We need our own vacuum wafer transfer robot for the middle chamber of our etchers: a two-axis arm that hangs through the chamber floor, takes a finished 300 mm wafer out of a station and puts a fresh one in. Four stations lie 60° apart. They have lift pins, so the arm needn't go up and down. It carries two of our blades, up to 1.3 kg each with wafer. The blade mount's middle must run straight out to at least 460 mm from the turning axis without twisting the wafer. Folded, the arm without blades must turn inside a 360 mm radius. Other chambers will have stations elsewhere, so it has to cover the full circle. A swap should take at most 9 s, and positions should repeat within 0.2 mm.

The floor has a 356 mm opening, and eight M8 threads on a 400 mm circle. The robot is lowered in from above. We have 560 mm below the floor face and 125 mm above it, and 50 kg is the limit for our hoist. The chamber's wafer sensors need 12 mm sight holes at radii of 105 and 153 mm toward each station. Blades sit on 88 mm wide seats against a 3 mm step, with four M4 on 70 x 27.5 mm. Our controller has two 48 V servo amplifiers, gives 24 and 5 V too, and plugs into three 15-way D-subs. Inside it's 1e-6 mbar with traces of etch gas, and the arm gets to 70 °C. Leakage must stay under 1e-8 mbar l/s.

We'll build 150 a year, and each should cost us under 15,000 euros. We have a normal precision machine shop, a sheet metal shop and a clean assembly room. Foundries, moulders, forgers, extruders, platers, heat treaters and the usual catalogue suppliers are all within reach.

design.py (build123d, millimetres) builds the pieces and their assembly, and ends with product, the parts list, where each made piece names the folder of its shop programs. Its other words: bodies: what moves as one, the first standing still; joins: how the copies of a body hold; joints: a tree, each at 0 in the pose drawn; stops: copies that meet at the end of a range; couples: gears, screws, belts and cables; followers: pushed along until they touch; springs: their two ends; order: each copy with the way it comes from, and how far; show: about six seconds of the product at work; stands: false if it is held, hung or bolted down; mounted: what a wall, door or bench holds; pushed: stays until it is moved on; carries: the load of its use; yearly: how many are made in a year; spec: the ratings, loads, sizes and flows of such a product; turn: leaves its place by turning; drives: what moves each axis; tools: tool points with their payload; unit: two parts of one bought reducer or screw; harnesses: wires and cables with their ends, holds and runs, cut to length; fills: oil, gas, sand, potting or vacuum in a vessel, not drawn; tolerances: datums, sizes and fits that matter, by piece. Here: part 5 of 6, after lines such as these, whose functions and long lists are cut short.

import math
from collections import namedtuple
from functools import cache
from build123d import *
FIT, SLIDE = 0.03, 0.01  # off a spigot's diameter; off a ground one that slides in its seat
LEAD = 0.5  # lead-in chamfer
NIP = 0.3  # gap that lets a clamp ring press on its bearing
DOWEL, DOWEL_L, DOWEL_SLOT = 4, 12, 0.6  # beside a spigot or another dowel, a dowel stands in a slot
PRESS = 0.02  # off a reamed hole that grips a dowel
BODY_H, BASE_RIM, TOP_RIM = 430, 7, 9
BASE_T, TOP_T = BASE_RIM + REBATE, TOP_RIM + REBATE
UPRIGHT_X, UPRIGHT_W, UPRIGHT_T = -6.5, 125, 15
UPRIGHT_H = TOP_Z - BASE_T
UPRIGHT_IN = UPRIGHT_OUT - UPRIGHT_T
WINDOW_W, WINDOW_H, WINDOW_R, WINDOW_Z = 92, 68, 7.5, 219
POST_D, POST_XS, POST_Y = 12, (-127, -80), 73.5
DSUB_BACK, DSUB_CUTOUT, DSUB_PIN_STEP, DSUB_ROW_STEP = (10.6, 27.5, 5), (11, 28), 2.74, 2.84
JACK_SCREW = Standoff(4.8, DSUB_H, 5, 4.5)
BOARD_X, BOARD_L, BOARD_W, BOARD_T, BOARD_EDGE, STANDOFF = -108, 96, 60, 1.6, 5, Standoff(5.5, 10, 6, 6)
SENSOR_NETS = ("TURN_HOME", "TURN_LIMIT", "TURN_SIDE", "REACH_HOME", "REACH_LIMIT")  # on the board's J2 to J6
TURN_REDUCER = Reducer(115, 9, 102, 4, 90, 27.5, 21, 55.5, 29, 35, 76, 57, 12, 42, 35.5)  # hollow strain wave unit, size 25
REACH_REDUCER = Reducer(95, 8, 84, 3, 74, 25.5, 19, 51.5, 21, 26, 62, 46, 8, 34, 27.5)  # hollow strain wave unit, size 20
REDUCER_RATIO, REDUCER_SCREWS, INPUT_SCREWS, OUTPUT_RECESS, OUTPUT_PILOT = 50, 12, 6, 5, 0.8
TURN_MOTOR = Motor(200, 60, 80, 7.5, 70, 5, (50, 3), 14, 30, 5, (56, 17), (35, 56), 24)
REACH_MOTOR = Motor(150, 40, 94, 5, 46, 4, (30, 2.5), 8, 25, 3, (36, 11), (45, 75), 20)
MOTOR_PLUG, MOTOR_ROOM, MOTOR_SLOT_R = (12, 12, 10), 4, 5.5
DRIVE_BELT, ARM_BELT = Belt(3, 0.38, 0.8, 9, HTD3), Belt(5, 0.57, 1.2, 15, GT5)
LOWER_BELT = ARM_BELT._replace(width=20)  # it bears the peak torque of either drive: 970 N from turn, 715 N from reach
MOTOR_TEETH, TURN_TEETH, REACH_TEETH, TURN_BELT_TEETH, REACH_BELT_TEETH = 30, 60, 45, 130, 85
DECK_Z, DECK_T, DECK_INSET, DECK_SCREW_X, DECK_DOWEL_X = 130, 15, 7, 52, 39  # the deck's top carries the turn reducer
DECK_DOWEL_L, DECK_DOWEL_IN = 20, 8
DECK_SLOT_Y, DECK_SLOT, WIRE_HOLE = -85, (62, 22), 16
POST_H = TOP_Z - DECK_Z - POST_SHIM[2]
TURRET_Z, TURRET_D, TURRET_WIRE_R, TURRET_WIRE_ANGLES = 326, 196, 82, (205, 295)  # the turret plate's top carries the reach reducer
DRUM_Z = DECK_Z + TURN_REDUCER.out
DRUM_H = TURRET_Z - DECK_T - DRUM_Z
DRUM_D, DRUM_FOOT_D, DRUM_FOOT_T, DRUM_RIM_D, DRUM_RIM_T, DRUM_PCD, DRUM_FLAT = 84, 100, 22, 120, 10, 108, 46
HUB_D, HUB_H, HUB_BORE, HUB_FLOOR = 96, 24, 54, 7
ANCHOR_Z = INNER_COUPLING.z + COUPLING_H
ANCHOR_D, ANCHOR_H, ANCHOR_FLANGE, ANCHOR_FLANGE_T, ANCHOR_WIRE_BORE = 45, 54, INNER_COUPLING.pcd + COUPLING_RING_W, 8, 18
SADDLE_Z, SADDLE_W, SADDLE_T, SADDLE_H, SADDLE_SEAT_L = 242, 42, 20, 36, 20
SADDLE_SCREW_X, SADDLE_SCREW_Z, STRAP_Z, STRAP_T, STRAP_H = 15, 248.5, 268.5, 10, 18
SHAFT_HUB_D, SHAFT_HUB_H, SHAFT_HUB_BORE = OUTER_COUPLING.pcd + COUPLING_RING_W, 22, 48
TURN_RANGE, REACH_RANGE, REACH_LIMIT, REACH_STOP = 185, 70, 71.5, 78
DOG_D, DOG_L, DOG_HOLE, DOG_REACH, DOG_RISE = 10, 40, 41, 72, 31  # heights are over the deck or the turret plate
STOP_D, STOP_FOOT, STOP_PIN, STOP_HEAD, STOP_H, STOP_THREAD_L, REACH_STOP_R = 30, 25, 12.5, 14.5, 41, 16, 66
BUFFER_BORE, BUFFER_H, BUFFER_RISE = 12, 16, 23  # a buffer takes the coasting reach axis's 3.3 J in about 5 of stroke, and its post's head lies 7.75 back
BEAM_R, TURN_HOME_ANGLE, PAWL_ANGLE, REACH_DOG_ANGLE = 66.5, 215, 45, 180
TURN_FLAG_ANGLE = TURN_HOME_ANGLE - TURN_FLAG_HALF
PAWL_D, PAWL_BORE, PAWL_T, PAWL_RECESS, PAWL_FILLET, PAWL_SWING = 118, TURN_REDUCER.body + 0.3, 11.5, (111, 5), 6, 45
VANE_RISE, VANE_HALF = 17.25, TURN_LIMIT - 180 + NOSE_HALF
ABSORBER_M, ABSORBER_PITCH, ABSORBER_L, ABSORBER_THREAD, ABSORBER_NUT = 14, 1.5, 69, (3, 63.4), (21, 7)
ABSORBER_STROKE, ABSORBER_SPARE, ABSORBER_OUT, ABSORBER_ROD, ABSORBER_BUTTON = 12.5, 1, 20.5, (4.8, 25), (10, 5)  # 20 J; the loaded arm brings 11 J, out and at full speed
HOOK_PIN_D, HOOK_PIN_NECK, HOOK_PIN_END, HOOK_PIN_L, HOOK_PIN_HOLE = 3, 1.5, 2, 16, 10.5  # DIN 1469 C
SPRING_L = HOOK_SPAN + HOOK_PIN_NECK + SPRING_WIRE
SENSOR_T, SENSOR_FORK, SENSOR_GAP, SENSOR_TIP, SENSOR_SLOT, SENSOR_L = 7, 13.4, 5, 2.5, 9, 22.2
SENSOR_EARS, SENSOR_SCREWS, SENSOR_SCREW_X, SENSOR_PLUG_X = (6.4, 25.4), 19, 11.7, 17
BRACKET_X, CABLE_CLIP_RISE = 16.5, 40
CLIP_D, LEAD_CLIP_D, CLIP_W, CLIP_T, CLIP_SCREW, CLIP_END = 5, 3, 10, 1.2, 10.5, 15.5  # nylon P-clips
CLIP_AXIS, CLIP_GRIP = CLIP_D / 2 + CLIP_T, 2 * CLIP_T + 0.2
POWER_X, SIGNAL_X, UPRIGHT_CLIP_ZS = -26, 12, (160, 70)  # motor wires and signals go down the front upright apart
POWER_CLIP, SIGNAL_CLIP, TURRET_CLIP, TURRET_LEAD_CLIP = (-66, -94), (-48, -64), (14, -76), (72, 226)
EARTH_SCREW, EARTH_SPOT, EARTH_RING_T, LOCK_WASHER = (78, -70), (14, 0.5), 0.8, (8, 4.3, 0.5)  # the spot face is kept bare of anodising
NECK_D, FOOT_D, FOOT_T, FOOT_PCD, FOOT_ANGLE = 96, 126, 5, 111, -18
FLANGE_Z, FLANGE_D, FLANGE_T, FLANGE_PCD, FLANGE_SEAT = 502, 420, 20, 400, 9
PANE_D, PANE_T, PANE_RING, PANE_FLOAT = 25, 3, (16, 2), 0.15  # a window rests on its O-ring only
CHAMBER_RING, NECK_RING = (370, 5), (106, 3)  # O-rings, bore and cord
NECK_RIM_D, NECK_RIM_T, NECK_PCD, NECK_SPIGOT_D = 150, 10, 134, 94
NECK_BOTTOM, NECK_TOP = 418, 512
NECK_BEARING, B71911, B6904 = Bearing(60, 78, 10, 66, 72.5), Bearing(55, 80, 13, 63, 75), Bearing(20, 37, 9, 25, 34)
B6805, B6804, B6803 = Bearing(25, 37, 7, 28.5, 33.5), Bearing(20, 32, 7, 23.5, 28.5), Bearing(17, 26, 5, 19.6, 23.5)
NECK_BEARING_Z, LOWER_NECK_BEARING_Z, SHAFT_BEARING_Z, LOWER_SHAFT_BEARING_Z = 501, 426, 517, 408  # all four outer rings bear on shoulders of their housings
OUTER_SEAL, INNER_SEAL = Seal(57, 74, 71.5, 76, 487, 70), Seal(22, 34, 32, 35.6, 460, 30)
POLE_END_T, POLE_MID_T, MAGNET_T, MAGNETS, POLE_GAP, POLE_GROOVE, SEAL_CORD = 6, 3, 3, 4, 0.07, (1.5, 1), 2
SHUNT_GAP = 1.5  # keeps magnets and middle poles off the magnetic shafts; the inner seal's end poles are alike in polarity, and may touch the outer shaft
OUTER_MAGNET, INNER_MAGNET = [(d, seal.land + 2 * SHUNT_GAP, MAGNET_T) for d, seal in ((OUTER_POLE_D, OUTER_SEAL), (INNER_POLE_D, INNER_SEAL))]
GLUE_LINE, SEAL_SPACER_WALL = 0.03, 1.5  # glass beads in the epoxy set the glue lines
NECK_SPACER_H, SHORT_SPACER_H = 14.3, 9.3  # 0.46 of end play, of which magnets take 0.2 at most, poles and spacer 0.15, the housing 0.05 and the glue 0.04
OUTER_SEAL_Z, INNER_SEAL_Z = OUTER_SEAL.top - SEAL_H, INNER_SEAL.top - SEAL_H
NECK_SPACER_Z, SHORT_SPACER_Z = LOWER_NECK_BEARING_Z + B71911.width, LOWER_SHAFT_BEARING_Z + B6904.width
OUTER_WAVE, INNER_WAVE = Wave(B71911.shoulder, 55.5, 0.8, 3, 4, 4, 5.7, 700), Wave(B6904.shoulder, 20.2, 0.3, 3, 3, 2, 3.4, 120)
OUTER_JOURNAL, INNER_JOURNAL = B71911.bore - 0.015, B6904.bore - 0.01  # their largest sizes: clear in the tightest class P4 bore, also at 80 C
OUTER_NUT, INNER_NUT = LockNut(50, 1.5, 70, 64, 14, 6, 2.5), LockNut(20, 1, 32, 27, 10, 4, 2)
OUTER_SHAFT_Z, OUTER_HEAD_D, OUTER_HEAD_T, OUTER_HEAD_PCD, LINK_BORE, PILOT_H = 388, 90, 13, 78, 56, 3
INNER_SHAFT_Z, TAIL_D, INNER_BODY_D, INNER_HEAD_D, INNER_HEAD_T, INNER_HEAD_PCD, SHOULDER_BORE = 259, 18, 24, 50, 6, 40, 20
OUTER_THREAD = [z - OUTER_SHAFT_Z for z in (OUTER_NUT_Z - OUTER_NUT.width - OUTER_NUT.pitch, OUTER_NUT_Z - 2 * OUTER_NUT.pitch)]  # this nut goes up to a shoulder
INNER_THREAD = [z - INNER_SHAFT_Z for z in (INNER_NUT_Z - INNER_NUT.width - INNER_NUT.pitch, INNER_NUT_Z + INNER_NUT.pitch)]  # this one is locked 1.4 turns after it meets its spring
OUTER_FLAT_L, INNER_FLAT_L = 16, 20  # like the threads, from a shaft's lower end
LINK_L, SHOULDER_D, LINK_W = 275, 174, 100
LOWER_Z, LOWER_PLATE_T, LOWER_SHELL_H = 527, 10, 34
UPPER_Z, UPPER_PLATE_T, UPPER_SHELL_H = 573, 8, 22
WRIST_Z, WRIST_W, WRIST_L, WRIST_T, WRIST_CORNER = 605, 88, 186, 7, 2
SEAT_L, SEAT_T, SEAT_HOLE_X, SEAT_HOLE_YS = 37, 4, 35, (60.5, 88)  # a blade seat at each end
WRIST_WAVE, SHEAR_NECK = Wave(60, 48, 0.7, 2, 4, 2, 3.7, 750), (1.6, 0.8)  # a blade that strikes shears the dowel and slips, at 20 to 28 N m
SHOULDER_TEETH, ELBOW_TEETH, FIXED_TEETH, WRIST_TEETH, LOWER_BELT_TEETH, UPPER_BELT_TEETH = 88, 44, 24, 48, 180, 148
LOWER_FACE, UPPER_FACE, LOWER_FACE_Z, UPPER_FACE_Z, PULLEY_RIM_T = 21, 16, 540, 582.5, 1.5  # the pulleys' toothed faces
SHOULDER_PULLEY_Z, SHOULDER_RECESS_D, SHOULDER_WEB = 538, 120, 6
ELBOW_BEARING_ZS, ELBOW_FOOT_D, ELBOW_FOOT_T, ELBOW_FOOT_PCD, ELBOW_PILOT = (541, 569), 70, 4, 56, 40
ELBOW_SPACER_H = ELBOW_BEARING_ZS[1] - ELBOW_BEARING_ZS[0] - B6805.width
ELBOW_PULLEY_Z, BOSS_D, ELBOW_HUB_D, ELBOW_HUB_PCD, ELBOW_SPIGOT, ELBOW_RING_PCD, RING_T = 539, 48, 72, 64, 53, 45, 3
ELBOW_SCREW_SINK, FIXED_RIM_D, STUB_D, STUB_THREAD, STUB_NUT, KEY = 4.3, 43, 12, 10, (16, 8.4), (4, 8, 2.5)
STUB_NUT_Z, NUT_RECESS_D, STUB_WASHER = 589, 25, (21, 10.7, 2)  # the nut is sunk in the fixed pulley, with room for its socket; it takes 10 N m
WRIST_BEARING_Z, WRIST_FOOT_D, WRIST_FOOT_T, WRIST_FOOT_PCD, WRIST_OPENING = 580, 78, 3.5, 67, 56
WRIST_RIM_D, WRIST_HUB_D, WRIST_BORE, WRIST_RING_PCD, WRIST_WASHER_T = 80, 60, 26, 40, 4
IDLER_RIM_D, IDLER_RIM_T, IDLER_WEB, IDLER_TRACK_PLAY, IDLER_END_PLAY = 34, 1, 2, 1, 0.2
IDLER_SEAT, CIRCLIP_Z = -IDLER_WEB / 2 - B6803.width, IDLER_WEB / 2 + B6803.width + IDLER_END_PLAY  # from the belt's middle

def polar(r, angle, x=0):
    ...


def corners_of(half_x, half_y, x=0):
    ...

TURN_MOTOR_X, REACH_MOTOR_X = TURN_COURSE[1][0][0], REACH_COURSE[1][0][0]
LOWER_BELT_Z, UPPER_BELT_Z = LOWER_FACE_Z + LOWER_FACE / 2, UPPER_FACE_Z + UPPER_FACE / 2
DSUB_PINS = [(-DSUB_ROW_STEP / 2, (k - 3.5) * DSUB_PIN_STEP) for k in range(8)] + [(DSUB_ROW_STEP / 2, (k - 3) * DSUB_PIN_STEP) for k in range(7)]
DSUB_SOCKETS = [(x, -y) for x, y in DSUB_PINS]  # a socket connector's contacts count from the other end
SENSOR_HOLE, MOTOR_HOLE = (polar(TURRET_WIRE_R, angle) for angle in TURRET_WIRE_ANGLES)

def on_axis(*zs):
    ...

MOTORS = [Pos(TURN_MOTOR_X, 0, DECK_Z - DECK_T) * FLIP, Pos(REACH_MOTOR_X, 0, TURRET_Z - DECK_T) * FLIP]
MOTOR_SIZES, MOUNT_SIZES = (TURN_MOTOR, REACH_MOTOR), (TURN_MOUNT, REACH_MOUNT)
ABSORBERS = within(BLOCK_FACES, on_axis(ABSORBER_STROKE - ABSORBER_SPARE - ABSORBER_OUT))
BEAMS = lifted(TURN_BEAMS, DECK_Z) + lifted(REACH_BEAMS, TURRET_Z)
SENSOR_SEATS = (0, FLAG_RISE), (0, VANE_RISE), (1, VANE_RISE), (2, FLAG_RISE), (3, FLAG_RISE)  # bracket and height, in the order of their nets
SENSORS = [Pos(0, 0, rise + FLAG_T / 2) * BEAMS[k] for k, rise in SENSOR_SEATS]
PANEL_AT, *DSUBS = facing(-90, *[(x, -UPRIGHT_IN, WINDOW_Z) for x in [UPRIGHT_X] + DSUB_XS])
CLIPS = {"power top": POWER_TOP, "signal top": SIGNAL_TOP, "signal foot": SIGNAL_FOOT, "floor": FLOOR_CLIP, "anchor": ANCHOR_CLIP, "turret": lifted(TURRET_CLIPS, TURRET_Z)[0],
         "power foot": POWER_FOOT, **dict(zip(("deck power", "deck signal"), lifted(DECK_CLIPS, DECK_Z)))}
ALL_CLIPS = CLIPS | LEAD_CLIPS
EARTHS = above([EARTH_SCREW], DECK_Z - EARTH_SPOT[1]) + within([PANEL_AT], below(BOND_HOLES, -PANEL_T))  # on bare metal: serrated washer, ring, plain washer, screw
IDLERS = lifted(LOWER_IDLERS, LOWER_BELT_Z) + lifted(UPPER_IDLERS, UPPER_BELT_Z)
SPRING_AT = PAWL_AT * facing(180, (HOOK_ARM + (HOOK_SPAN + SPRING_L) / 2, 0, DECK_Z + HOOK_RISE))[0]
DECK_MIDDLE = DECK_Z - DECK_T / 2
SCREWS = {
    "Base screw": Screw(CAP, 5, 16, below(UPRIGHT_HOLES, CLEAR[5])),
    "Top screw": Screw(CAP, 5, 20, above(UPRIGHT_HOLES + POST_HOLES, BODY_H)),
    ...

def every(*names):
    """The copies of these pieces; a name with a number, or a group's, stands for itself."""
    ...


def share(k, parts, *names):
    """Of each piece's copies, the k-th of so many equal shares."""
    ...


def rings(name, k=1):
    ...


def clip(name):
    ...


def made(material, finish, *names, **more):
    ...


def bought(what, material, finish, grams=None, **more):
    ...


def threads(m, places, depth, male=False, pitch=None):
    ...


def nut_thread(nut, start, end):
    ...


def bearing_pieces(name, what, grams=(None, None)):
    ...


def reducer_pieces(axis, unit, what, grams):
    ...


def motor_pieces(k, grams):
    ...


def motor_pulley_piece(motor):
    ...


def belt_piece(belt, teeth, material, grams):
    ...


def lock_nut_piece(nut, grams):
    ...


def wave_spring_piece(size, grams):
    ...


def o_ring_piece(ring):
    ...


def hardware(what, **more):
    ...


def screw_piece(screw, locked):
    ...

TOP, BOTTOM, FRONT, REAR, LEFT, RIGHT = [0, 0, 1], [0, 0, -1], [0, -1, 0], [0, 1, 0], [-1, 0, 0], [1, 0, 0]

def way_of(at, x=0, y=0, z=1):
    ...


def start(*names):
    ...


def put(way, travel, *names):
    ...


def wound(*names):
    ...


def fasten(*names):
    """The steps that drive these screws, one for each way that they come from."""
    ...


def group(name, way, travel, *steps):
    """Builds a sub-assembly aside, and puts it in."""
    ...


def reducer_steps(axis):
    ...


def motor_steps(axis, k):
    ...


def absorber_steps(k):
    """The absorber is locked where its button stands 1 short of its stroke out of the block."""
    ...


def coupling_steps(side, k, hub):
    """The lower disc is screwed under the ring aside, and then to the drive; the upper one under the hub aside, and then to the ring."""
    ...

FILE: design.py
def sensors_on(k, name):
    """Of the sensors or their screws, those on the k-th bracket."""
    return [copy for n, (bracket, _) in enumerate(SENSOR_SEATS) if bracket == k for copy in share(n, len(SENSORS), name)]


def sensor_steps(k):
    own = lambda name: share(k, len(BEAMS), name)
    return [
        *group(f"sensor {k + 1}", way_of(BEAMS[k], 1, 0, 0), 10, start(*own("Sensor bracket")), put(way_of(BEAMS[k], 0, 1, 0), 20, *sensors_on(k, "Slot sensor")),
               *fasten(*sensors_on(k, "Sensor screw"))),
        *fasten(*own("Bracket screw")),
    ]


def seal_stack(side):
    """Poles and magnets, from the air side up; the magnets lie like pole to like."""
    poles = [f"{side} end pole-1", *every(f"{side} middle pole")]
    return [copy for pair in zip(poles, every(f"{side} seal magnet")) for copy in pair] + [f"{side} end pole-2"]


def seal_steps(side):
    """The glued seal is charged with its fluid on the bench, tip by tip. It slides in over a guard sleeve, once the upper bearing has centred the shaft."""
    first, *rest = seal_stack(side)
    return group(f"{side.lower()} seal", BOTTOM, 240, start(first), *[put(TOP, 20, copy) for copy in rest], put(BOTTOM, 15, f"{side} seal O-ring-1"), put(TOP, 15, f"{side} seal O-ring-2"))


def idler_steps(link, k):
    """The slack belt is laid inside both idlers, and tightened by turning them."""
    steps = []
    for n in (1, 2):
        name, bearing = f"{link.lower()} idler {n}", 4 * k + 2 * n
        roller = group(f"{link.lower()} roller {n}", TOP, 30, start(f"{link} idler roller-{n}"), put(TOP, 20, *rings("Idler", bearing - 1)), put(BOTTOM, 20, *rings("Idler", bearing)))
        steps += group(name, TOP, 40, start(f"{link} eccentric-{n}"), *roller, put(TOP, 20, f"Idler circlip-{2 * k + n}"))
    return [*steps, wound(f"{link} belt"), *fasten(f"{link} idler screw")]


def hinge(name, on, moves, x, y, z, swing=None):
    return {"name": name, "type": "hinge", "on": on, "moves": moves, "at": [x, y, z], "axis": TOP, **({"range": [-swing, swing]} if swing else {})}


def point_of(at, x=0, y=0, z=0):
    return [round(v, 3) for v in (at * Pos(x, y, z)).position]


def solder_cups(k, pins):
    depth, contacts = -DSUB_BACK[2], (DSUB_PINS, DSUB_PINS, DSUB_SOCKETS)[k]
    return {"on": every("Pin connector insert", "Socket connector insert")[k], "by": "solder", "at": point_of(DSUBS[k], z=depth), "out": REAR,
            "pins": {str(pin): point_of(DSUBS[k], *contacts[pin - 1], depth) for pin in pins}}


def motor_plug(k, encoder=False):
    motor, power = MOTOR_SIZES[k], ("Mini-Fit 2x2", "Micro-Fit 2x2")[k]
    return {"on": f"{MOTOR_PIECES[k][0]}-1", "by": "Micro-Fit 2x3" if encoder else power, "out": FRONT, "row": RIGHT,
            "at": point_of(MOTORS[k], 0, (motor.square + MOTOR_PLUG[1]) / 2, -motor.plug_zs[encoder])}


def sensor_plug(k):
    return {"on": f"Slot sensor-{k + 1}", "by": "JST GH 3", "at": point_of(SENSORS[k], SENSOR_PLUG_X, SENSOR_T / 2), "out": way_of(SENSORS[k], 0, 1, 0), "row": TOP}


def board_plug(net):
    return {"board": "Sensor board-1", "ref": f"J{SENSOR_NETS.index(net) + 2}", "keyed": "by marker sleeves and the branches' lengths"}


def parting(x, by, out, mates):
    """Half of a plug pair between frame and turret; it lies on the base plate, under the turn belt."""
    return {"on": "Base plate-1", "by": by, "at": [x, PARTING_Y, BASE_T + 6], "out": out, "row": RIGHT, "mates": mates}


def earth_ring(k, out):
    return {"on": every("Earth screw", "Bond screw")[k], "by": "ring M4", "at": point_of(EARTHS[k], z=LOCK_WASHER[2]), "out": out, "row": way_of(EARTHS[k])}


def clip_holds(*names):
    axis = lambda name: (CLIP_D if name in CLIPS else LEAD_CLIP_D) / 2 + CLIP_T
    return {name: {"by": clip(name)[0], "at": point_of(ALL_CLIPS[name], z=axis(name)), "along": way_of(ALL_CLIPS[name], 0, 1, 0)} for name in names}


def row(leads, size, near, far):
    """Wires (net, colour, amps) side by side, from an end's first pin (end, pin) to another's."""
    return [[net, f"{near[0]}.{near[1] + k}", f"{far[0]}.{far[1] + k}", f"{size} {colour}", *amps] for k, (net, colour, *amps) in enumerate(leads)]


def motor_wires(axis, near, far):
    return row([(f"{axis}_{phase}", colour, MOTOR_AMPS[axis]) for phase, colour in zip("UVW", ("red", "white", "black"))] + [("PE", "green-yellow")], MOTOR_WIRE, near, far)


def encoder_wires(axis, near, far):
    return row([(f"{axis}_0V", "grey", 0.15), (f"{axis}_5V", "orange", 0.15)], SIGNAL_WIRE, near, far)


def encoder_pair(axis, near, far):
    """The data follow the supply's two pins, and then comes the screen's drain wire; on X2 both screens end on the earth pin."""
    pins = [[str(first + 2), str(first + 3), str(EARTH_PIN if end == "x2" else first + 4)] for end, first in (near, far)]
    cores = (f"{axis}_DATA+", "yellow", 0.02), (f"{axis}_DATA-", "violet", 0.02), ("SCREEN", "screen", 0)
    return {"kind": "2x0.05 screened twisted pair robot cable", "d": 1.8, "from": near[0], "to": far[0], "cores": [[net, a, b, *rest] for (net, *rest), a, b in zip(cores, *pins)]}


def sensor_wires(net, near, far):
    return row([("VS", "brown", 0.02), (f"{net}_OUT", "black", 0.02), ("GND", "blue", 0.02)], SIGNAL_WIRE, near, far)


MOTOR_PIECES = ("Turn motor case", "Turn motor shaft", "Turn motor mount", "Turn motor screw"), ("Servo motor case", "Servo motor shaft", "Motor mount", "Motor screw")
MOTOR_WIRE, SIGNAL_WIRE, EARTH_WIRE = "AWG20 PTFE flex", "AWG26 PTFE flex", "AWG20 PTFE green-yellow"
MOTOR_VOLTS, MOTOR_AMPS, EARTH_PIN, PARTING_Y, DECK_FORK = 48, {"TURN": 6, "REACH": 4.5}, 8, -50, (-95.5, DECK_Z + 12)
ENCODERS = [("TURN", ("x2", 4), ("turn encoder", 1)), ("REACH", ("x2", 12), ("turret", 1))]
TURRET_ENCODER = "REACH", ("signals", 1), ("reach encoder", 1)
# Power and Signals are soldered to the connector panel and tested on the bench, and come in with it.
HARNESSES = [
    {
        "name": "Power",
        "after": "@connectors",
        "ends": {"x1": solder_cups(0, (1, 2, 3, 4, EARTH_PIN, 9, 10, 11, 12)), "earth": earth_ring(1, RIGHT), "turn motor": motor_plug(0),
                 "turret": parting(POWER_X, "Micro-Fit 2x2", FRONT, "Turret.power")},
        "holds": {**clip_holds("power top", "power foot", "deck power"), "deck fork": {"at": [POWER_X, *DECK_FORK], "along": TOP}},
        "runs": [
            ["x1", 35, "earth"], ["x1", 70, "power top", 18.2, "deck fork"],
            {"via": ["deck fork", 45, "deck power", 92, "turn motor"], "cover": "twisted"},
            {"via": ["deck fork", 75, "power foot", 80, "turret"], "cover": "twisted"},
        ],
        "wires": [*motor_wires("TURN", ("x1", 1), ("turn motor", 1)), *motor_wires("REACH", ("x1", 9), ("turret", 1)), ["PE", f"x1.{EARTH_PIN}", "earth.1", EARTH_WIRE]],
    },
    {
        "name": "Bond",
        "after": "@connectors",
        "ends": {"panel": earth_ring(2, [0.6, 0, -0.8]), "deck": earth_ring(0, [-0.6, -0.8, 0])},
        "runs": [["panel", 100, "deck"]],
        "wires": [["PE", "panel.1", "deck.1", EARTH_WIRE]],
    },
    {
        "name": "Signals",
        "after": "@connectors",
        "ends": {"x2": solder_cups(1, (4, 5, 6, 7, EARTH_PIN, 12, 13, 14, 15)), "x3": solder_cups(2, range(1, 8)), "turn encoder": motor_plug(0, encoder=True),
                 "turn home": sensor_plug(0), "turn limit": sensor_plug(1), "turn side": sensor_plug(2),
                 "board": {"board": "Sensor board-1", "ref": "J1"}, **{net.lower(): board_plug(net) for net in SENSOR_NETS},
                 "turret": parting(SIGNAL_X, "Micro-Fit 2x6", FRONT, "Turret.signals")},
        "holds": {
            **clip_holds("signal top", "signal foot", "deck signal"),
            "panel fork": {"at": [SIGNAL_X, DECK_SLOT_Y, WINDOW_Z - 32], "along": TOP},
            "deck fork": {"at": [SIGNAL_X, *DECK_FORK], "along": TOP},
            "home fork": {"at": [SIGNAL_CLIP[0] - 20, SIGNAL_CLIP[1], DECK_Z + 3], "along": LEFT},
            "floor fork": {"at": [SIGNAL_X, CLIP_AXIS - UPRIGHT_IN, UPRIGHT_CLIP_ZS[1] - 18], "along": TOP},
            "board fork": {"at": [BOARD_X + BOARD_L / 2, -10, BASE_T + 52], "along": LEFT},
        },
        "runs": [
            ["x2", 48, "panel fork"], ["x3", 45, "panel fork"],
            {"via": ["panel fork", 32, "signal top", 18.2, "deck fork", 75, "signal foot", 18, "floor fork"], "cover": "ties"},
            {"via": ["deck fork", 75, "deck signal", 20, "home fork"], "cover": "ties"}, {"via": ["home fork", 50, "turn home"], "cover": "sleeve"},
            {"via": ["home fork", 26, "turn limit"], "cover": "sleeve"}, {"via": ["home fork", 68, "turn side"], "cover": "sleeve"},
            ["home fork", 88, "turn encoder"],
            ["floor fork", 60, "turret"], {"via": ["floor fork", 120, "board fork"], "cover": "ties"}, ["board fork", 60, "board"],
            *[["board fork", length, net.lower()] for net, length in zip(SENSOR_NETS, (105, 90, 75, 60, 50))],
        ],
        "wires": [
            *[wire for encoder in ENCODERS for wire in encoder_wires(*encoder)],
            *row(zip(("+24V", *SENSOR_NETS, "GND"), ("brown", "white", "yellow", "orange", "grey", "violet", "blue"), [0.15] * 7), SIGNAL_WIRE, ("x3", 1), ("board", 1)),
            *[wire for net in SENSOR_NETS[:3] for wire in sensor_wires(net, (net.lower(), 1), (net.lower().replace("_", " "), 1))],
            *sensor_wires("REACH_HOME", ("reach_home", 1), ("turret", 7)), *sensor_wires("REACH_LIMIT", ("reach_limit", 1), ("turret", 10)),
        ],
        "cables": [encoder_pair(*encoder) for encoder in ENCODERS],
    },
    {
        "name": "Turret",
        "after": "@sensor 4",
        "ends": {"power": parting(POWER_X, "Micro-Fit 2x2", REAR, "Power.turret"), "signals": parting(SIGNAL_X, "Micro-Fit 2x6", REAR, "Signals.turret"),
                 "reach motor": motor_plug(1), "reach encoder": motor_plug(1, encoder=True), "reach home": sensor_plug(3), "reach limit": sensor_plug(4)},
        "holds": {
            **clip_holds("floor", "anchor", "turret", "turret lead"),
            "floor fork": {"at": [0, 0, BASE_T + CABLE_CLIP_RISE - 15], "along": TOP},
            "drum fork": {"at": [-10, -60, TURRET_Z - 45], "along": TOP},
            "turret fork": {"at": [*MOTOR_HOLE, TURRET_Z + 15], "along": TOP},
        },
        "runs": [
            {"via": ["power", 60, "floor fork"], "cover": "twisted"}, ["signals", 55, "floor fork", 15, "floor"],
            ["floor", 184, "anchor"],  # here the loose wires twist along the axis
            {"via": ["anchor", 98, [0, -25, SADDLE_Z - 4], "drum fork", 43, "turret", 50, "turret fork"], "cover": "ties"},
            {"via": ["drum fork", 56, "turret lead", 105, [*SENSOR_HOLE, TURRET_Z - DECK_T / 2], "reach limit"], "cover": "sleeve"},
            {"via": ["turret fork", 65, "reach motor"], "cover": "twisted"}, ["turret fork", 84, "reach encoder"], {"via": ["turret fork", 70, "reach home"], "cover": "sleeve"},
        ],
        "wires": [*motor_wires("REACH", ("power", 1), ("reach motor", 1)), *encoder_wires(*TURRET_ENCODER),
                  *sensor_wires("REACH_HOME", ("signals", 7), ("reach home", 1)), *sensor_wires("REACH_LIMIT", ("signals", 10), ("reach limit", 1))],
        "cables": [encoder_pair(*TURRET_ENCODER)],
    },
]


def fit(d, z, size, position=None, ra=0.8, x=0):
    """A diameter that is held close; its position is a zone about the datum axis."""
    return {"at": [x, -d / 2, z], "size": size, "ra": ra, **({"position": position} if position else {})}


def drawing(seat_d, seat_z, *fits):
    """The datums are the face on which the piece seats, and its first fit."""
    return {"general": "ISO 2768-mK", "datums": [[*polar(seat_d / 2, 15), seat_z], fits[0]["at"]], "features": list(fits)}


def level_of(d, z, within):
    """A face that is held close to the one on which the piece seats."""
    return {"at": [*polar(d / 2, 15), z], "place": within}


def length(seat, face, within):
    return {"general": "ISO 2768-mK", "datums": [list(seat)], "features": [{"at": list(face), "place": within}]}


def end_pole_drawing(seal):
    return drawing(seal.lip, 0, fit(seal.od - SLIDE, LEAD, "h5", ra=0.4), fit(seal.land + 2 * POLE_GAP, LEAD, "H6", 0.01, 0.4), level_of(seal.lip, POLE_END_T, STACK))


def middle_pole_drawing(seal):
    face = seal.land + 4 * SHUNT_GAP
    return drawing(face, 0, fit(seal.land + 2 * POLE_GAP, LEAD, "H7"), level_of(face, POLE_MID_T, STACK))


def seal_room(seal, shoulder, zero):
    """The lip and the lower bearing's shoulder, between which a seal and its spacer lie."""
    return level_of(seal.od - 1, seal.top - zero, STACK), level_of(seal.mouth + 1, shoulder - zero, STACK)


def seal_spacer_length(seal, height):
    middle = (seal.od - SEAL_SPACER_WALL) / 2
    return length((middle, 0, 0), (middle, 0, height), STACK)


def upright_drawing():
    dowel = {"at": [-DECK_DOWEL_X, UPRIGHT_T / 4, DECK_MIDDLE - BASE_T], "size": "H7", "position": 0.05}
    slot = {"at": [DECK_DOWEL_X, UPRIGHT_T / 4, DECK_MIDDLE - BASE_T - (DOWEL + PRESS) / 2], "place": 0.03}
    return {"general": "ISO 2768-mK", "datums": [[0, 0, 0], [0, UPRIGHT_T / 2, DECK_Z]], "features": [{"at": [0, 0, UPRIGHT_H], "place": 0.05}, dowel, slot]}


def deck_drawing():
    """Its edges set the uprights' spacing, and its dowels their heights."""
    edges = [{"at": [UPRIGHT_X, side * UPRIGHT_IN, -DECK_T / 2], "place": 0.05} for side in (-1, 1)]
    dowels = [{"at": [x, y, -DECK_T / 2], "size": "H7", "position": 0.05} for x, y in corners_of(DECK_DOWEL_X, UPRIGHT_IN - DECK_DOWEL_IN / 2, UPRIGHT_X)]
    return drawing(TURN_REDUCER.od, 0, fit(TURN_REDUCER.body, -DECK_T / 2, "H7"), *edges, *dowels)


def spacer_length(d):
    return length((d / 2, 0, 0), (d / 2, 0, ELBOW_SPACER_H), 0.003)


STACK = 0.025  # on every machined face that sets a seal's end play
TOLERANCES = {
    "Neck": drawing(NECK_PCD, FLANGE_Z - BODY_H, fit(OUTER_SEAL.od, OUTER_SEAL_Z - BODY_H, "H5", ra=0.4), fit(NECK_BEARING.od, NECK_TOP - FOOT_T - BODY_H, "JS5", 0.01, 0.4),
                    fit(B71911.od, FOOT_T, "JS5", 0.01, 0.4), fit(NECK_SPIGOT_D - FIT, -FOOT_T, "h7", 0.03), *seal_room(OUTER_SEAL, NECK_SPACER_Z, BODY_H)),
    "Outer shaft": drawing(NECK_BEARING.shoulder, LOWER_Z - OUTER_SHAFT_Z, fit(OUTER_SEAL.land, OUTER_SEAL_Z - OUTER_SHAFT_Z, "h5", ra=0.2),
                           fit(NECK_BEARING.bore, NECK_BEARING_Z + 1 - OUTER_SHAFT_Z, "js5", 0.01, 0.4), fit(OUTER_JOURNAL, NECK_SPACER_Z - OUTER_SHAFT_Z, [-0.01, 0], 0.01, 0.4),
                           fit(INNER_SEAL.od, INNER_SEAL_Z - OUTER_SHAFT_Z, "H5", 0.01, 0.4), fit(B6805.od, LOWER_Z - OUTER_SHAFT_Z, "JS5", 0.01, 0.4),
                           fit(B6904.od, LOWER_SHAFT_BEARING_Z - OUTER_SHAFT_Z, "JS5", 0.01, 0.4), fit(SHAFT_HUB_BORE - FIT, OUTER_FLAT_L + 1, "h6", 0.02),
                           fit(LINK_BORE - FIT, LOWER_Z + 1 - OUTER_SHAFT_Z, "h6", 0.02), *seal_room(INNER_SEAL, SHORT_SPACER_Z, OUTER_SHAFT_Z)),
    "Inner shaft": drawing(B6805.shoulder, SHOULDER_PULLEY_Z - INNER_SHAFT_Z, fit(INNER_SEAL.land, INNER_SEAL_Z - INNER_SHAFT_Z, "h5", ra=0.2),
                           fit(B6805.bore, SHAFT_BEARING_Z + 1 - INNER_SHAFT_Z, "js5", 0.015, 0.4), fit(INNER_JOURNAL, SHORT_SPACER_Z - INNER_SHAFT_Z, "h5", 0.015, 0.4),
                           fit(TAIL_D - FIT, INNER_FLAT_L, "h6", 0.02), fit(SHOULDER_BORE - FIT, SHOULDER_PULLEY_Z + 1 - INNER_SHAFT_Z, "h6", 0.02)),
    "Outer end pole": end_pole_drawing(OUTER_SEAL),
    "Outer middle pole": middle_pole_drawing(OUTER_SEAL),
    "Inner end pole": end_pole_drawing(INNER_SEAL),
    "Inner middle pole": middle_pole_drawing(INNER_SEAL),
    "Neck spacer": seal_spacer_length(OUTER_SEAL, NECK_SPACER_H),
    "Short spacer": seal_spacer_length(INNER_SEAL, SHORT_SPACER_H),
    **{f"{side} upright": upright_drawing() for side in ("Front", "Rear")},
    "Deck": deck_drawing(),
    "Deck post": length((POST_D / 3, 0, 0), (POST_D / 3, 0, POST_H), 0.1),
    "Turret drum": drawing(DRUM_D, 0, fit(TURN_REDUCER.shaft + OUTPUT_RECESS - FIT, -NIP, "h7"), fit(REACH_REDUCER.body, DRUM_H - DRUM_RIM_T, "H7", 0.03)),
    "Shaft anchor": length((0, ANCHOR_D / 2, 0), (0, CLIP_AXIS, SADDLE_SCREW_Z - ANCHOR_Z), 0.05),
    "Anchor saddle": {"general": "ISO 2768-mK", "datums": [[0, CLIP_AXIS, 1]], "features": [fit(TAIL_D, SADDLE_H - 1, "H9", 0.1, 1.6)]},
    "Drive hub": drawing(SHAFT_HUB_D, 0, fit(REACH_REDUCER.shaft + OUTPUT_RECESS - FIT, -NIP, "h7")),
    "Shaft hub": drawing(HUB_BORE, 0, fit(SHAFT_HUB_BORE, HUB_FLOOR, "H7")),
    "Elbow inner spacer": spacer_length(B6805.bore + 2),
    "Elbow outer spacer": spacer_length(B6805.od - 2),
    "Lower link plate": drawing(NECK_BEARING.shoulder, 0, fit(LINK_BORE, PILOT_H, "H7"), fit(ELBOW_PILOT, LOWER_PLATE_T - 1, "H7", 0.05, x=-LINK_L)),
    "Upper link plate": drawing(WRIST_FOOT_PCD, WRIST_FOOT_T, fit(WRIST_FOOT_D, 1, "H7"), fit(ELBOW_SPIGOT, 1, "H7", 0.05, x=-LINK_L)),
    "Elbow post": drawing(ELBOW_FOOT_PCD, ELBOW_FOOT_T, fit(ELBOW_PILOT - FIT, ELBOW_FOOT_T + 1, "h7"), fit(B6805.bore, ELBOW_BEARING_ZS[1] - LOWER_Z, "js6", 0.03)),
    "Elbow pulley": drawing(ELBOW_HUB_PCD, UPPER_Z - ELBOW_PULLEY_Z, fit(B6805.od, LOWER_FACE, "JS7"), fit(ELBOW_SPIGOT - FIT, UPPER_Z + 1 - ELBOW_PULLEY_Z, "h7", 0.03)),
    **{f"{link} eccentric": drawing(B6803.bore + 1, IDLER_SEAT, fit(B6803.bore - PRESS / 2, 0, "h6")) for link in ("Lower", "Upper")},
    **{f"{link} idler roller": drawing(B6803.lip + 1, IDLER_WEB / 2, fit(B6803.od - PRESS, B6803.width, "JS6"), fit(B6803.od - PRESS, -B6803.width, "JS6", 0.03))
       for link in ("Lower", "Upper")},
    "Wrist post": drawing(WRIST_FOOT_PCD, WRIST_FOOT_T, fit(WRIST_FOOT_D - FIT, 1, "h7"), fit(B6804.bore, WRIST_BEARING_Z + B6804.width - UPPER_Z, "js6", 0.03)),
    "Wrist pulley": drawing(BOSS_D, WRIST_Z - WRIST_BEARING_Z, fit(B6804.od, B6804.width, "JS7"), fit(WRIST_BORE, WRIST_Z - PILOT_H - WRIST_BEARING_Z, "H7", 0.03)),
}

BLADE_SEATS = [[0, side * sum(SEAT_HOLE_YS) / 2, WRIST_Z + SEAT_T] for side in (-1, 1)]
# What turns or shakes in air has thread lock. In vacuum it would outgas: there dowels and a key keep the joints from working, and the threads carry perfluorinated grease.
LOCKED = ("Turn motor screw", "Motor screw", "Mount screw", "Pulley set screw", "Turn pulley screw", "Reach pulley screw", "Turn reducer screw", "Reach reducer screw", "Anchor screw",
          "Anchor clamp screw", "Drum screw", "Hub screw", "Hub clamp screw", "Hub set screw", "Turn flag screw", "Reach flag screw", "Stop screw",
          "Bracket screw", "Sensor screw", "Foot screw")
IDLER_PIECES = ("Lower idler roller", "Upper idler roller")
IN_VACUUM = ("Chamber flange", "Neck", "Outer end pole", "Outer middle pole", "Outer shaft", "Inner end pole", "Shoulder lid",
             "Inner middle pole", "Inner shaft", "Lower link plate", "Lower link shell", "Shoulder pulley", "Lower eccentric", "Upper eccentric", *IDLER_PIECES,
             "Elbow post", "Elbow pulley", "Elbow inner spacer", "Elbow outer spacer", "Elbow clamp ring", "Fixed pulley", "Upper link plate", "Upper link shell",
             "Hatch", "Wrist post", "Wrist pulley", "Wrist clamp ring", "Wrist bearing cap", "Wrist plate", "Wrist cap", "Wrist dowel")
BOUGHT_IN_VACUUM = ("Sensor window", "Window O-ring", "Chamber O-ring", "Neck O-ring", "Outer seal O-ring-2", "Inner seal O-ring-2", *rings("Neck"), *rings("Shaft"),
                    *[f"{name} bearing {ring} ring" for name in ("Elbow", "Wrist", "Idler") for ring in ("inner", "outer")], "Lower belt", "Upper belt",
                    "Link dowel", "Shoulder dowel", "Elbow dowel", "Wrist wave spring", "Idler circlip", "Pulley key", "Elbow washer", "Elbow nut",
                    *[name for name, screw in SCREWS.items() if screw.places[0].position.Z > FLANGE_Z])
IDLER_BODIES = [(f"{which}{link.lower()} idler", link, f"{link} idler roller-{n + 1}") for link in ("Lower", "Upper") for n, which in enumerate(("", "second "))]
PEAK_TORQUES = {"turn": 68, "reach": 50}
ABSORBER = f"industrial shock absorber M{ABSORBER_M} x {ABSORBER_PITCH}, stroke {ABSORBER_STROKE}, 20 N m"
ABSORBER_BODIES = "absorber", "second absorber"

product = {
    "name": "Vacuum wafer transfer robot",
    "yearly": 150,
    "pieces": {
        **made("aluminium 6061-T6", "anodised aluminium", "Base plate", "Front upright", "Rear upright", "Deck", "Turn motor mount", "Motor mount", "Stop block", "Turn pulley", "Reach pulley",
               "Turret drum", "Turret plate", "Anchor foot", "Inner coupling ring", "Shaft anchor", "Anchor saddle", "Anchor strap", "Drive hub",
               "Outer coupling ring", "Shaft hub", "Chamber flange", "Lower link plate", "Lower link shell", "Shoulder lid",
               "Upper link plate", "Upper link shell", "Hatch", "Wrist plate", "Shoulder pulley", "Elbow pulley", "Fixed pulley", "Wrist pulley"),
        **made("aluminium 5052-H32", "anodised aluminium", "Window clamp"),
        **made("stainless steel 304", "polished stainless steel", "Top plate", "Front cover", "Rear cover", "Side cover", "Connector panel", "Neck"),
        **made("stainless steel 304", "stainless steel", "Seam strip", "Deck post", "Cable bracket", "Sensor bracket", "Turn flag", "Reach flag", "Stop post",
               "Neck spacer", "Short spacer", "Inner collar", "Elbow post",
               "Elbow inner spacer", "Elbow outer spacer", "Elbow clamp ring", "Wrist post", "Wrist clamp ring", "Wrist bearing cap", "Wrist cap",
               "Lower eccentric", "Upper eccentric", *IDLER_PIECES),
        **made("stainless steel 17-4PH", "ground steel", "Outer shaft", threads=nut_thread(OUTER_NUT, *OUTER_THREAD)),
        **made("stainless steel 17-4PH", "ground steel", "Inner shaft", threads=nut_thread(INNER_NUT, *INNER_THREAD)),
        **made("stainless steel 430", "stainless steel", "Outer end pole", "Outer middle pole", "Inner end pole", "Inner middle pole", "Wrist dowel"),
        **made("stainless spring steel 301", "stainless steel", "Inner disc", "Outer disc"),
        **made("aluminium 7075-T6", "hard anodised aluminium", "Stop pawl"),
        **made("acetal (POM)", "white plastic", "Cable liner"),
        **made("stainless steel 304", "stainless steel", "Pawl spring"),
        **made("FR4", "green plastic", "Sensor board"),
        **motor_pieces(0, (783, 117)),
        **motor_pieces(1, (560, 50)),
        "Turn motor pulley": motor_pulley_piece(TURN_MOTOR),
        "Reach motor pulley": motor_pulley_piece(REACH_MOTOR),
        **reducer_pieces("Turn", TURN_REDUCER, "strain wave reducer, hollow unit 25, 50 to 1, 39 N m, bore 29", (1428, 420, 200)),
        **reducer_pieces("Reach", REACH_REDUCER, "strain wave reducer, hollow unit 20, 50 to 1, 25 N m, bore 21", (938, 276, 120)),
        "Turn belt": belt_piece(DRIVE_BELT, TURN_BELT_TEETH, "rubber CR", 7.5),
        "Reach belt": belt_piece(DRIVE_BELT, REACH_BELT_TEETH, "rubber CR", 5),
        "Lower belt": belt_piece(LOWER_BELT, LOWER_BELT_TEETH, "rubber FKM", 95),
        "Upper belt": belt_piece(ARM_BELT, UPPER_BELT_TEETH, "rubber FKM", 59),
        # All ball bearings carry perfluorinated grease. Each axis runs on a preloaded pair, back to back: wave springs load the two in the neck,
        # at any temperature; the elbow's and the wrist's pairs are matched, and clamped solid.
        **bearing_pieces("Neck", "thin section bearing 60 x 78 x 10, angular, 11.4 kN", (43, 60)),
        **bearing_pieces("Lower neck", "ball bearing 71911, 55 x 80 x 13, angular, 18 kN, class P4", (75, 105)),
        **bearing_pieces("Shaft", "BEARING 6805"),
        **bearing_pieces("Lower shaft", "ball bearing 6904, 20 x 37 x 9, deep groove, 6.4 kN, class P4", (12, 25)),
        **bearing_pieces("Elbow", "thin section bearing 25 x 37 x 7, angular, 4 kN", (8, 13)),
        **bearing_pieces("Wrist", "thin section bearing 20 x 32 x 7, angular, 3.8 kN", (7, 11)),
        **bearing_pieces("Idler", "BEARING 6803"),
        "Outer seal magnet": bought("ring magnet {:g} x {:g} x {:g}, magnetised along, samarium cobalt, faces ground to 0.05".format(*OUTER_MAGNET), "magnet SmCo", "nickel", 38),
        "Inner seal magnet": bought("ring magnet {:g} x {:g} x {:g}, magnetised along, samarium cobalt, faces ground to 0.05".format(*INNER_MAGNET), "magnet SmCo", "nickel", 6.6),
        "Outer seal O-ring": o_ring_piece((OUTER_SEAL.ring, SEAL_CORD)),
        "Inner seal O-ring": o_ring_piece((INNER_SEAL.ring, SEAL_CORD)),
        "Chamber O-ring": o_ring_piece(CHAMBER_RING),
        "Neck O-ring": o_ring_piece(NECK_RING),
        "Window O-ring": o_ring_piece(PANE_RING),
        "Sensor window": bought("quartz window 25 x 3, polished", "quartz glass", "clear", 3.2),
        "Outer lock nut": lock_nut_piece(OUTER_NUT, 195),
        "Inner lock nut": lock_nut_piece(INNER_NUT, 36),
        "Outer wave spring": wave_spring_piece(OUTER_WAVE, 13),
        "Inner wave spring": wave_spring_piece(INNER_WAVE, 1.2),
        "Wrist wave spring": wave_spring_piece(WRIST_WAVE, 11),
        "Absorber body": bought(ABSORBER, "steel", "blackened steel", 57,
                                threads=threads(ABSORBER_M, on_axis(-ABSORBER_THREAD[0]), ABSORBER_THREAD[1] - ABSORBER_THREAD[0], male=True, pitch=ABSORBER_PITCH)),
        "Absorber rod": bought(ABSORBER, "hardened steel", "chrome", 7.2),
        "Absorber nut": hardware(f"ISO4035 M{ABSORBER_M}x{ABSORBER_PITCH}"),
        "Idler circlip": bought("shaft circlip DIN 471 17 x 1, groove 16.2 x 1.1", "stainless spring steel", "stainless steel", 0.8, flexible=True),
        "Post shim": bought("shim ring 6 x 12 x 0.5, steel, DIN 988", "steel strip, cold rolled", "steel", 0.3),
        "Slot sensor": bought("slotted photo sensor, 5 mm slot, NPN 24 V 15 mA, with socket", "PBT", "black plastic", 4),
        "Stop buffer": bought(f"polyurethane buffer sleeve {STOP_D} x {BUFFER_BORE} x {BUFFER_H}, 85 Shore A", "rubber PU", "amber rubber", 11.5),
        "Pin connector shell": bought("D-sub 15 panel connector, pins, solder cups, turned contacts, 250 V 7.5 A", "steel", "nickel", 5),
        "Pin connector insert": bought("D-sub 15 panel connector, pins, solder cups, turned contacts, 250 V 7.5 A", "PBT", "black plastic", 4),
        "Socket connector shell": bought("D-sub 15 panel connector, sockets, solder cups, 250 V 5 A", "steel", "nickel", 5),
        "Socket connector insert": bought("D-sub 15 panel connector, sockets, solder cups, 250 V 5 A", "PBT", "black plastic", 5),
        "Jack screw": bought("D-sub jack screw M3 x 6 + 5", "brass", "nickel", 1, threads=threads(3, on_axis(0), JACK_SCREW.stud, male=True)),
        "Board standoff": bought("hexagon standoff M3 x 10, with stud", "brass", "brass", 2.2,
                                 threads=threads(3, on_axis(0), STANDOFF.stud, male=True) + threads(3, on_axis(STANDOFF.height), STANDOFF.depth)),
        "Cable clip": bought("nylon P-clip 5 mm, 10 wide, M4, black", "PA6", "black plastic", 0.6, flexible=True),
        "Lead clip": bought("nylon P-clip 3 mm, long leg, M4", "PA6", "black plastic", 0.5, flexible=True),
        "Clinch nut": bought("CLINCH M4", "stainless steel 17-4PH", "stainless steel"),  # harder than the sheet
        "Clip washer": hardware("ISO7089 M4"),
        "Earth lock washer": hardware("serrated lock washer DIN6798 A M4", grams=0.1),
        "Earth washer": hardware("ISO7089 M4"),

        "Mount washer": hardware("ISO7089 M4"),
        "Disc washer": hardware("ISO7089 M5"),
        "Elbow washer": hardware("wedge lock washer pair M10, {:g} x {:g} x {:g}".format(*STUB_WASHER), grams=4),
        **{name: hardware(f"grooved pin with neck DIN1469 C {HOOK_PIN_D} x {HOOK_PIN_L}", grams=0.8) for name in ("Deck pin", "Pawl pin")},
        "Elbow nut": hardware("ISO4032 M10x1"),  # with the fine pitch it is sold as ISO 8673
        "Pulley key": hardware("parallel key DIN6885 A {0} x {0} x {1}".format(*KEY), grams=0.9),
        "Deck dowel": hardware(f"ISO2338 {DOWEL}x{DECK_DOWEL_L}"),
        **{name: hardware(f"ISO2338 {DOWEL}x{DOWEL_L}") for name in ("Foot dowel", "Link dowel", "Shoulder dowel", "Elbow dowel")},
        **{name: bought(f"hardened dowel pin {DOG_D} m6 x {DOG_L}, steel, ISO 8734", "hardened steel, 60 HRC", "ground steel", 24.5) for name in ("Turn dog", "Reach dog")},
        **{name: screw_piece(screw, name in LOCKED) for name, screw in SCREWS.items() if name != "Disc screw"},
        "Disc screw": bought("ISO4762 M5x10, class 10.9, thread lock", "alloy steel", "nickel"),  # at 7 N m; friction carries the torque
    },
    # the belts run, but each stands with the body that carries its pulleys; the balls stand with their outer ring
    "bodies": {
        "frame": ["Base plate-1"],
        "turn rotor": every("Turn motor shaft", "Turn motor pulley") + share(0, 2, "Pulley set screw"),
        "turn input": every("Turn reducer input", "Turn pulley", "Turn pulley screw"),
        "pawl": every("Stop pawl", "Pawl pin"),
        **{body: [rod] for body, rod in zip(ABSORBER_BODIES, every("Absorber rod"))},
        "turret": every("Turn reducer output", "Turret drum", "Cable liner", "Anchor foot", "Anchor screw", "Inner disc", "Inner coupling ring", "Shaft anchor", "Anchor saddle",
                        "Anchor strap", "Anchor clamp screw", "Turn flag", "Turn flag screw", "Turn dog", "Turret plate", "Drum screw", "Reach reducer housing",
                        "Reach reducer screw", "Reach belt", *clip("anchor"), *clip("turret"), *clip("turret lead"), "Inner shaft", "Shaft bearing inner ring",
                        "Lower shaft bearing inner ring", "Inner wave spring", "Inner collar", "Inner lock nut", "Shoulder pulley", "Shoulder pulley screw", "Shoulder dowel")
                  + share(0, 2, "Disc screw") + share(0, 4, "Disc washer") + share(2, 4, "Disc washer")
                  + every("Servo motor case", "Motor mount", "Motor screw", "Stop post", "Stop buffer") + share(2, 3, "Stop screw")
                  + share(1, 2, "Mount washer", "Mount screw", "Sensor bracket", "Bracket screw")
                  + [copy for k in (2, 3) for name in ("Slot sensor", "Sensor screw") for copy in sensors_on(k, name)],
        "reach rotor": every("Servo motor shaft", "Reach motor pulley") + share(1, 2, "Pulley set screw"),
        "reach input": every("Reach reducer input", "Reach pulley", "Reach pulley screw"),
        "lower link": every("Lower link plate", "Lower link shell", "Lower shell screw", "Shoulder lid", "Lid screw", "Link screw", "Link dowel", "Reach reducer output",
                            "Drive hub", "Hub screw", "Outer disc", "Outer coupling ring", "Shaft hub", "Hub clamp screw", "Hub set screw", "Reach flag", "Reach flag screw",
                            "Reach dog", "Outer shaft", "Neck bearing inner ring", "Lower neck bearing inner ring", "Outer wave spring", "Outer lock nut",
                            "Shaft bearing outer ring", "Lower shaft bearing outer ring", "Short spacer", *seal_stack("Inner"), "Inner seal O-ring", "Lower belt",
                            "Lower eccentric", "Lower idler screw", "Elbow post", "Elbow post screw", "Elbow bearing inner ring",
                            "Elbow inner spacer", "Fixed pulley", "Pulley key", "Elbow washer", "Elbow nut")
                      + share(1, 2, "Disc screw") + share(1, 4, "Disc washer") + share(3, 4, "Disc washer") + share(0, 2, "Idler bearing inner ring", "Idler circlip", "Hatch", "Hatch screw"),
        "upper link": every("Upper link plate", "Upper link shell", "Upper shell screw", "Elbow pulley", "Elbow bearing outer ring",
                            "Elbow outer spacer", "Elbow clamp ring", "Elbow ring screw", "Elbow screw", "Elbow dowel", "Upper belt", "Upper eccentric", "Upper idler screw",
                            "Wrist post", "Wrist post screw", "Wrist bearing inner ring", "Wrist bearing cap", "Wrist bearing screw")
                      + share(1, 2, "Idler bearing inner ring", "Idler circlip", "Hatch", "Hatch screw"),
        **{body: [roller, *share(k, len(IDLERS), "Idler bearing outer ring")] for k, (body, _, roller) in enumerate(IDLER_BODIES)},
        "wrist": every("Wrist plate", "Wrist cap", "Wrist cap screw", "Wrist dowel", "Wrist wave spring", "Wrist pulley", "Wrist bearing outer ring", "Wrist clamp ring", "Wrist ring screw"),
    },
    "joins": [
        ["Anchor saddle-1", "Inner shaft-1", "clamp"],
        ["Shaft hub-1", "Outer shaft-1", "clamp"],
        *[[dowel, "Deck-1", "press"] for dowel in every("Deck dowel")],
        ["Turn dog-1", "Turret drum-1", "press"],
        ["Reach dog-1", "Drive hub-1", "press"],
        ["Deck pin-1", "Deck-1", "press"],  # both grooved pins grip by raised ridges, which aren't drawn
        ["Pawl pin-1", "Stop pawl-1", "press"],
        ["Foot dowel-1", "Top plate-1", "press"],
        *[[nut, shell, "press"] for k, shell in enumerate(every("Front cover", "Rear cover")) for nut in share(k, 2, "Clinch nut")],  # clinched
        ["Link dowel-1", "Outer shaft-1", "press"],
        ["Shoulder dowel-1", "Inner shaft-1", "press"],
        ["Elbow dowel-1", "Elbow pulley-1", "press"],
        *[[buffer, post, "press"] for buffer, post in zip(every("Stop buffer"), every("Stop post"))],  # stretched on, and kept by the post's head
        *[[ring, roller, "press"] for k, roller in enumerate(every("Lower idler roller", "Upper idler roller")) for ring in share(k, len(IDLERS), "Idler bearing outer ring")],
        *[[a, b, "glue"] for side in ("Outer", "Inner") for a, b in zip(seal_stack(side), seal_stack(side)[1:])],
    ],
    # The ranges are the controller's. Past them lie the limit sensors, at TURN_LIMIT and REACH_LIMIT. Turn meets its absorber at 197.6 degrees and its block at 207,
    # reach its buffer at REACH_STOP. From full speed, turn brakes in 10 degrees with the loaded arm out, and reach in 5.
    # Turn homes upward if the side sensor is dark; else downward if the limit sensor is light or the home sensor dark; else upward.
    "joints": [
        hinge("turn", "frame", "turret", 0, 0, DRUM_Z, TURN_RANGE),
        hinge("turn input", "frame", "turn input", 0, 0, DECK_Z),
        hinge("turn rotor", "frame", "turn rotor", TURN_MOTOR_X, 0, DECK_Z),
        hinge("pawl", "frame", "pawl", 0, 0, DECK_Z + VANE_RISE, PAWL_SWING),
        *[{"name": body, "type": "slide", "on": "frame", "moves": body, "at": point_of(at), "axis": way_of(at, z=-1), "range": [0, ABSORBER_STROKE]}
          for body, at in zip(ABSORBER_BODIES, ABSORBERS)],
        hinge("reach", "turret", "lower link", 0, 0, LOWER_Z, REACH_RANGE),
        hinge("reach input", "turret", "reach input", 0, 0, TURRET_Z),
        hinge("reach rotor", "turret", "reach rotor", REACH_MOTOR_X, 0, TURRET_Z),
        hinge("elbow", "lower link", "upper link", -LINK_L, 0, UPPER_Z, 2 * REACH_RANGE),
        hinge("wrist", "upper link", "wrist", 0, 0, UPPER_BELT_Z, REACH_RANGE),
        *[hinge(body, f"{link.lower()} link", body, *at.position) for (body, link, _), at in zip(IDLER_BODIES, IDLERS)],
    ],
    "couples": [
        {"follows": "turn input", "drive": "turn", "ratio": -REDUCER_RATIO, "between": ["Turn reducer input-1", "Turn reducer output-1"], "unit": True},
        {"follows": "turn rotor", "drive": "turn input", "ratio": TURN_TEETH / MOTOR_TEETH, "between": ["Turn motor pulley-1", "Turn pulley-1"], "belt": "Turn belt-1"},
        {"follows": "reach input", "drive": "reach", "ratio": -REDUCER_RATIO, "between": ["Reach reducer input-1", "Reach reducer output-1"], "unit": True},
        {"follows": "reach rotor", "drive": "reach input", "ratio": REACH_TEETH / MOTOR_TEETH, "between": ["Reach motor pulley-1", "Reach pulley-1"], "belt": "Reach belt-1"},
        # each link carries its belt round a pulley that stands on the body before it, so the next joint turns against it
        {"follows": "elbow", "drive": "reach", "ratio": -SHOULDER_TEETH / ELBOW_TEETH, "between": ["Elbow pulley-1", "Shoulder pulley-1"], "belt": "Lower belt-1"},
        {"follows": "wrist", "drive": "elbow", "ratio": -FIXED_TEETH / WRIST_TEETH, "between": ["Wrist pulley-1", "Fixed pulley-1"], "belt": "Upper belt-1"},
        # no belt is crossed: an idler turns the other way because it runs on the belt's back
        *[{"follows": body, "drive": joint.lower(), "between": [roller, f"{joint} pulley-1"], "belt": f"{link} belt-1", "crossed": True}
          for (body, link, roller), joint in zip(IDLER_BODIES, ("Elbow", "Elbow", "Wrist", "Wrist"))],
    ],
    # neither stays: the pawl's spring centres it from either side, and an absorber's own brings its rod out
    "followers": [{"joint": "pawl", "between": ["Stop pawl-1", "Turn dog-1"], "pushed": True},
                  *[{"joint": body, "between": [rod, "Stop pawl-1"], "pushed": True} for body, rod in zip(ABSORBER_BODIES, every("Absorber rod"))]],
    "springs": [{"copy": "Pawl spring-1", "from": ["frame", point_of(SPRING_AT)], "to": ["pawl", point_of(SPRING_AT, z=SPRING_L)]}],
    "stops": [
        {"joint": "pawl", "at": -PAWL_SWING, "between": ["Stop pawl-1", "Stop block-1"]},
        {"joint": "pawl", "at": PAWL_SWING, "between": ["Stop pawl-1", "Stop block-2"]},
    ],
    # The motors' lasting 0.64 and 0.48 N m bring 1.28 and 0.72 to the reducers. Less their drag of 0.56 and 0.36, and at 90% in the mesh, that leaves 32 and 16 N m.
    # The amplifiers' current limits set the peaks. The wafer only lies on its blade, so the controller keeps it under 0.3 g.
    "drives": [
        {"joint": "turn", "by": ["Turn motor case-1", "Turn motor shaft-1"], "rated": 22, "peak": PEAK_TORQUES["turn"], "speed": 180, "brake": False},
        {"joint": "reach", "by": ["Servo motor case-1", "Servo motor shaft-1"], "rated": 16, "peak": PEAK_TORQUES["reach"], "speed": 240, "brake": False},
    ],
    # the blades are the user's; their weight and the wafers' acts about 200 further out than the seats
    "tools": [{"on": "Wrist plate-1", "at": seat, "payload_kg": 1.5} for seat in BLADE_SEATS],
    "carries": [{"on": ["Wrist plate-1"], "newtons": 30}],  # two blades with their wafers
    # no bath: rings at the pole tips of each seal
    "fills": [{"in": housing, "of": "magnetic fluid on a perfluorinated oil", "litres": litres} for housing, litres in (("Neck-1", 0.0004), ("Outer shaft-1", 0.00015))],
    "tolerances": TOLERANCES,
    "stands": False,
    "mounted": ["Chamber flange-1", "Chamber O-ring-1"],  # both lie on the chamber's floor
    # The controller stands apart, with the servo amplifiers, supplies, fuses, stop circuit and the chamber's interlocks.
    # X1, 48 V from a safety-separated supply: turn motor, 6 A a phase, on pins 1 to 4, reach motor, 4.5 A, on 9 to 12; pin 8 earths the connector panel, and from it the deck.
    # X2, 5 V, 0.15 A each: turn encoder on pins 4 to 7, reach encoder on 12 to 15, the data pairs' screens on 8.
    # X1 and X2 are alike: if their cables are swapped, the phases and the 5 V meet empty pins, and earth meets earth.
    # X3, 24 V, 0.15 A: sensor board's supply on contacts 1 and 7, its five signals on 2 to 6.
    # Sensor board, fused at 0.3 A: the turn axis's home, limit and side sensors on J2 to J4, the reach axis's home and limit on J5 and J6.
    "harnesses": HARNESSES,
    "order": [
        *group("frame", TOP, 50, start("Deck"), put(FRONT, 30, *share(0, 2, "Deck dowel")), put(REAR, 30, *share(1, 2, "Deck dowel")), put(TOP, 40, "Deck pin"),
               *reducer_steps("Turn"), put(TOP, 40, "Pawl spring"),
               # the spring's free hook is drawn over the pawl's pin last
               *group("pawl", TOP, 30, start("Stop pawl"), put(BOTTOM, 20, "Pawl pin")), *absorber_steps(0), *absorber_steps(1), *sensor_steps(1),
               *motor_steps("Turn", 0), wound("Turn belt"),
               put(FRONT, 30, "Front upright"), put(REAR, 30, "Rear upright"), *fasten("Deck screw"),  # the uprights slip onto the deck's dowels
               *group("base", BOTTOM, 80, start("Base plate"), put(TOP, 20, "Board standoff"), put(TOP, 20, "Sensor board"), *fasten("Board screw"),
                      put(TOP, 20, "Cable bracket"), *fasten("Cable bracket screw")),
               *fasten("Base screw")),
        *group("drum", TOP, 300, start("Turret drum"), put([*polar(1, PAWL_ANGLE + 180), 0], 30, "Turn dog"),
               put([*polar(1, TURN_FLAG_ANGLE), 0], 80, "Turn flag"), *fasten("Turn flag screw")),
        *sensor_steps(0),
        put(TOP, 260, "Cable liner"), put(TOP, 160, "Anchor foot"), *fasten("Anchor screw"), *coupling_steps("Inner", 0, "Shaft anchor"),
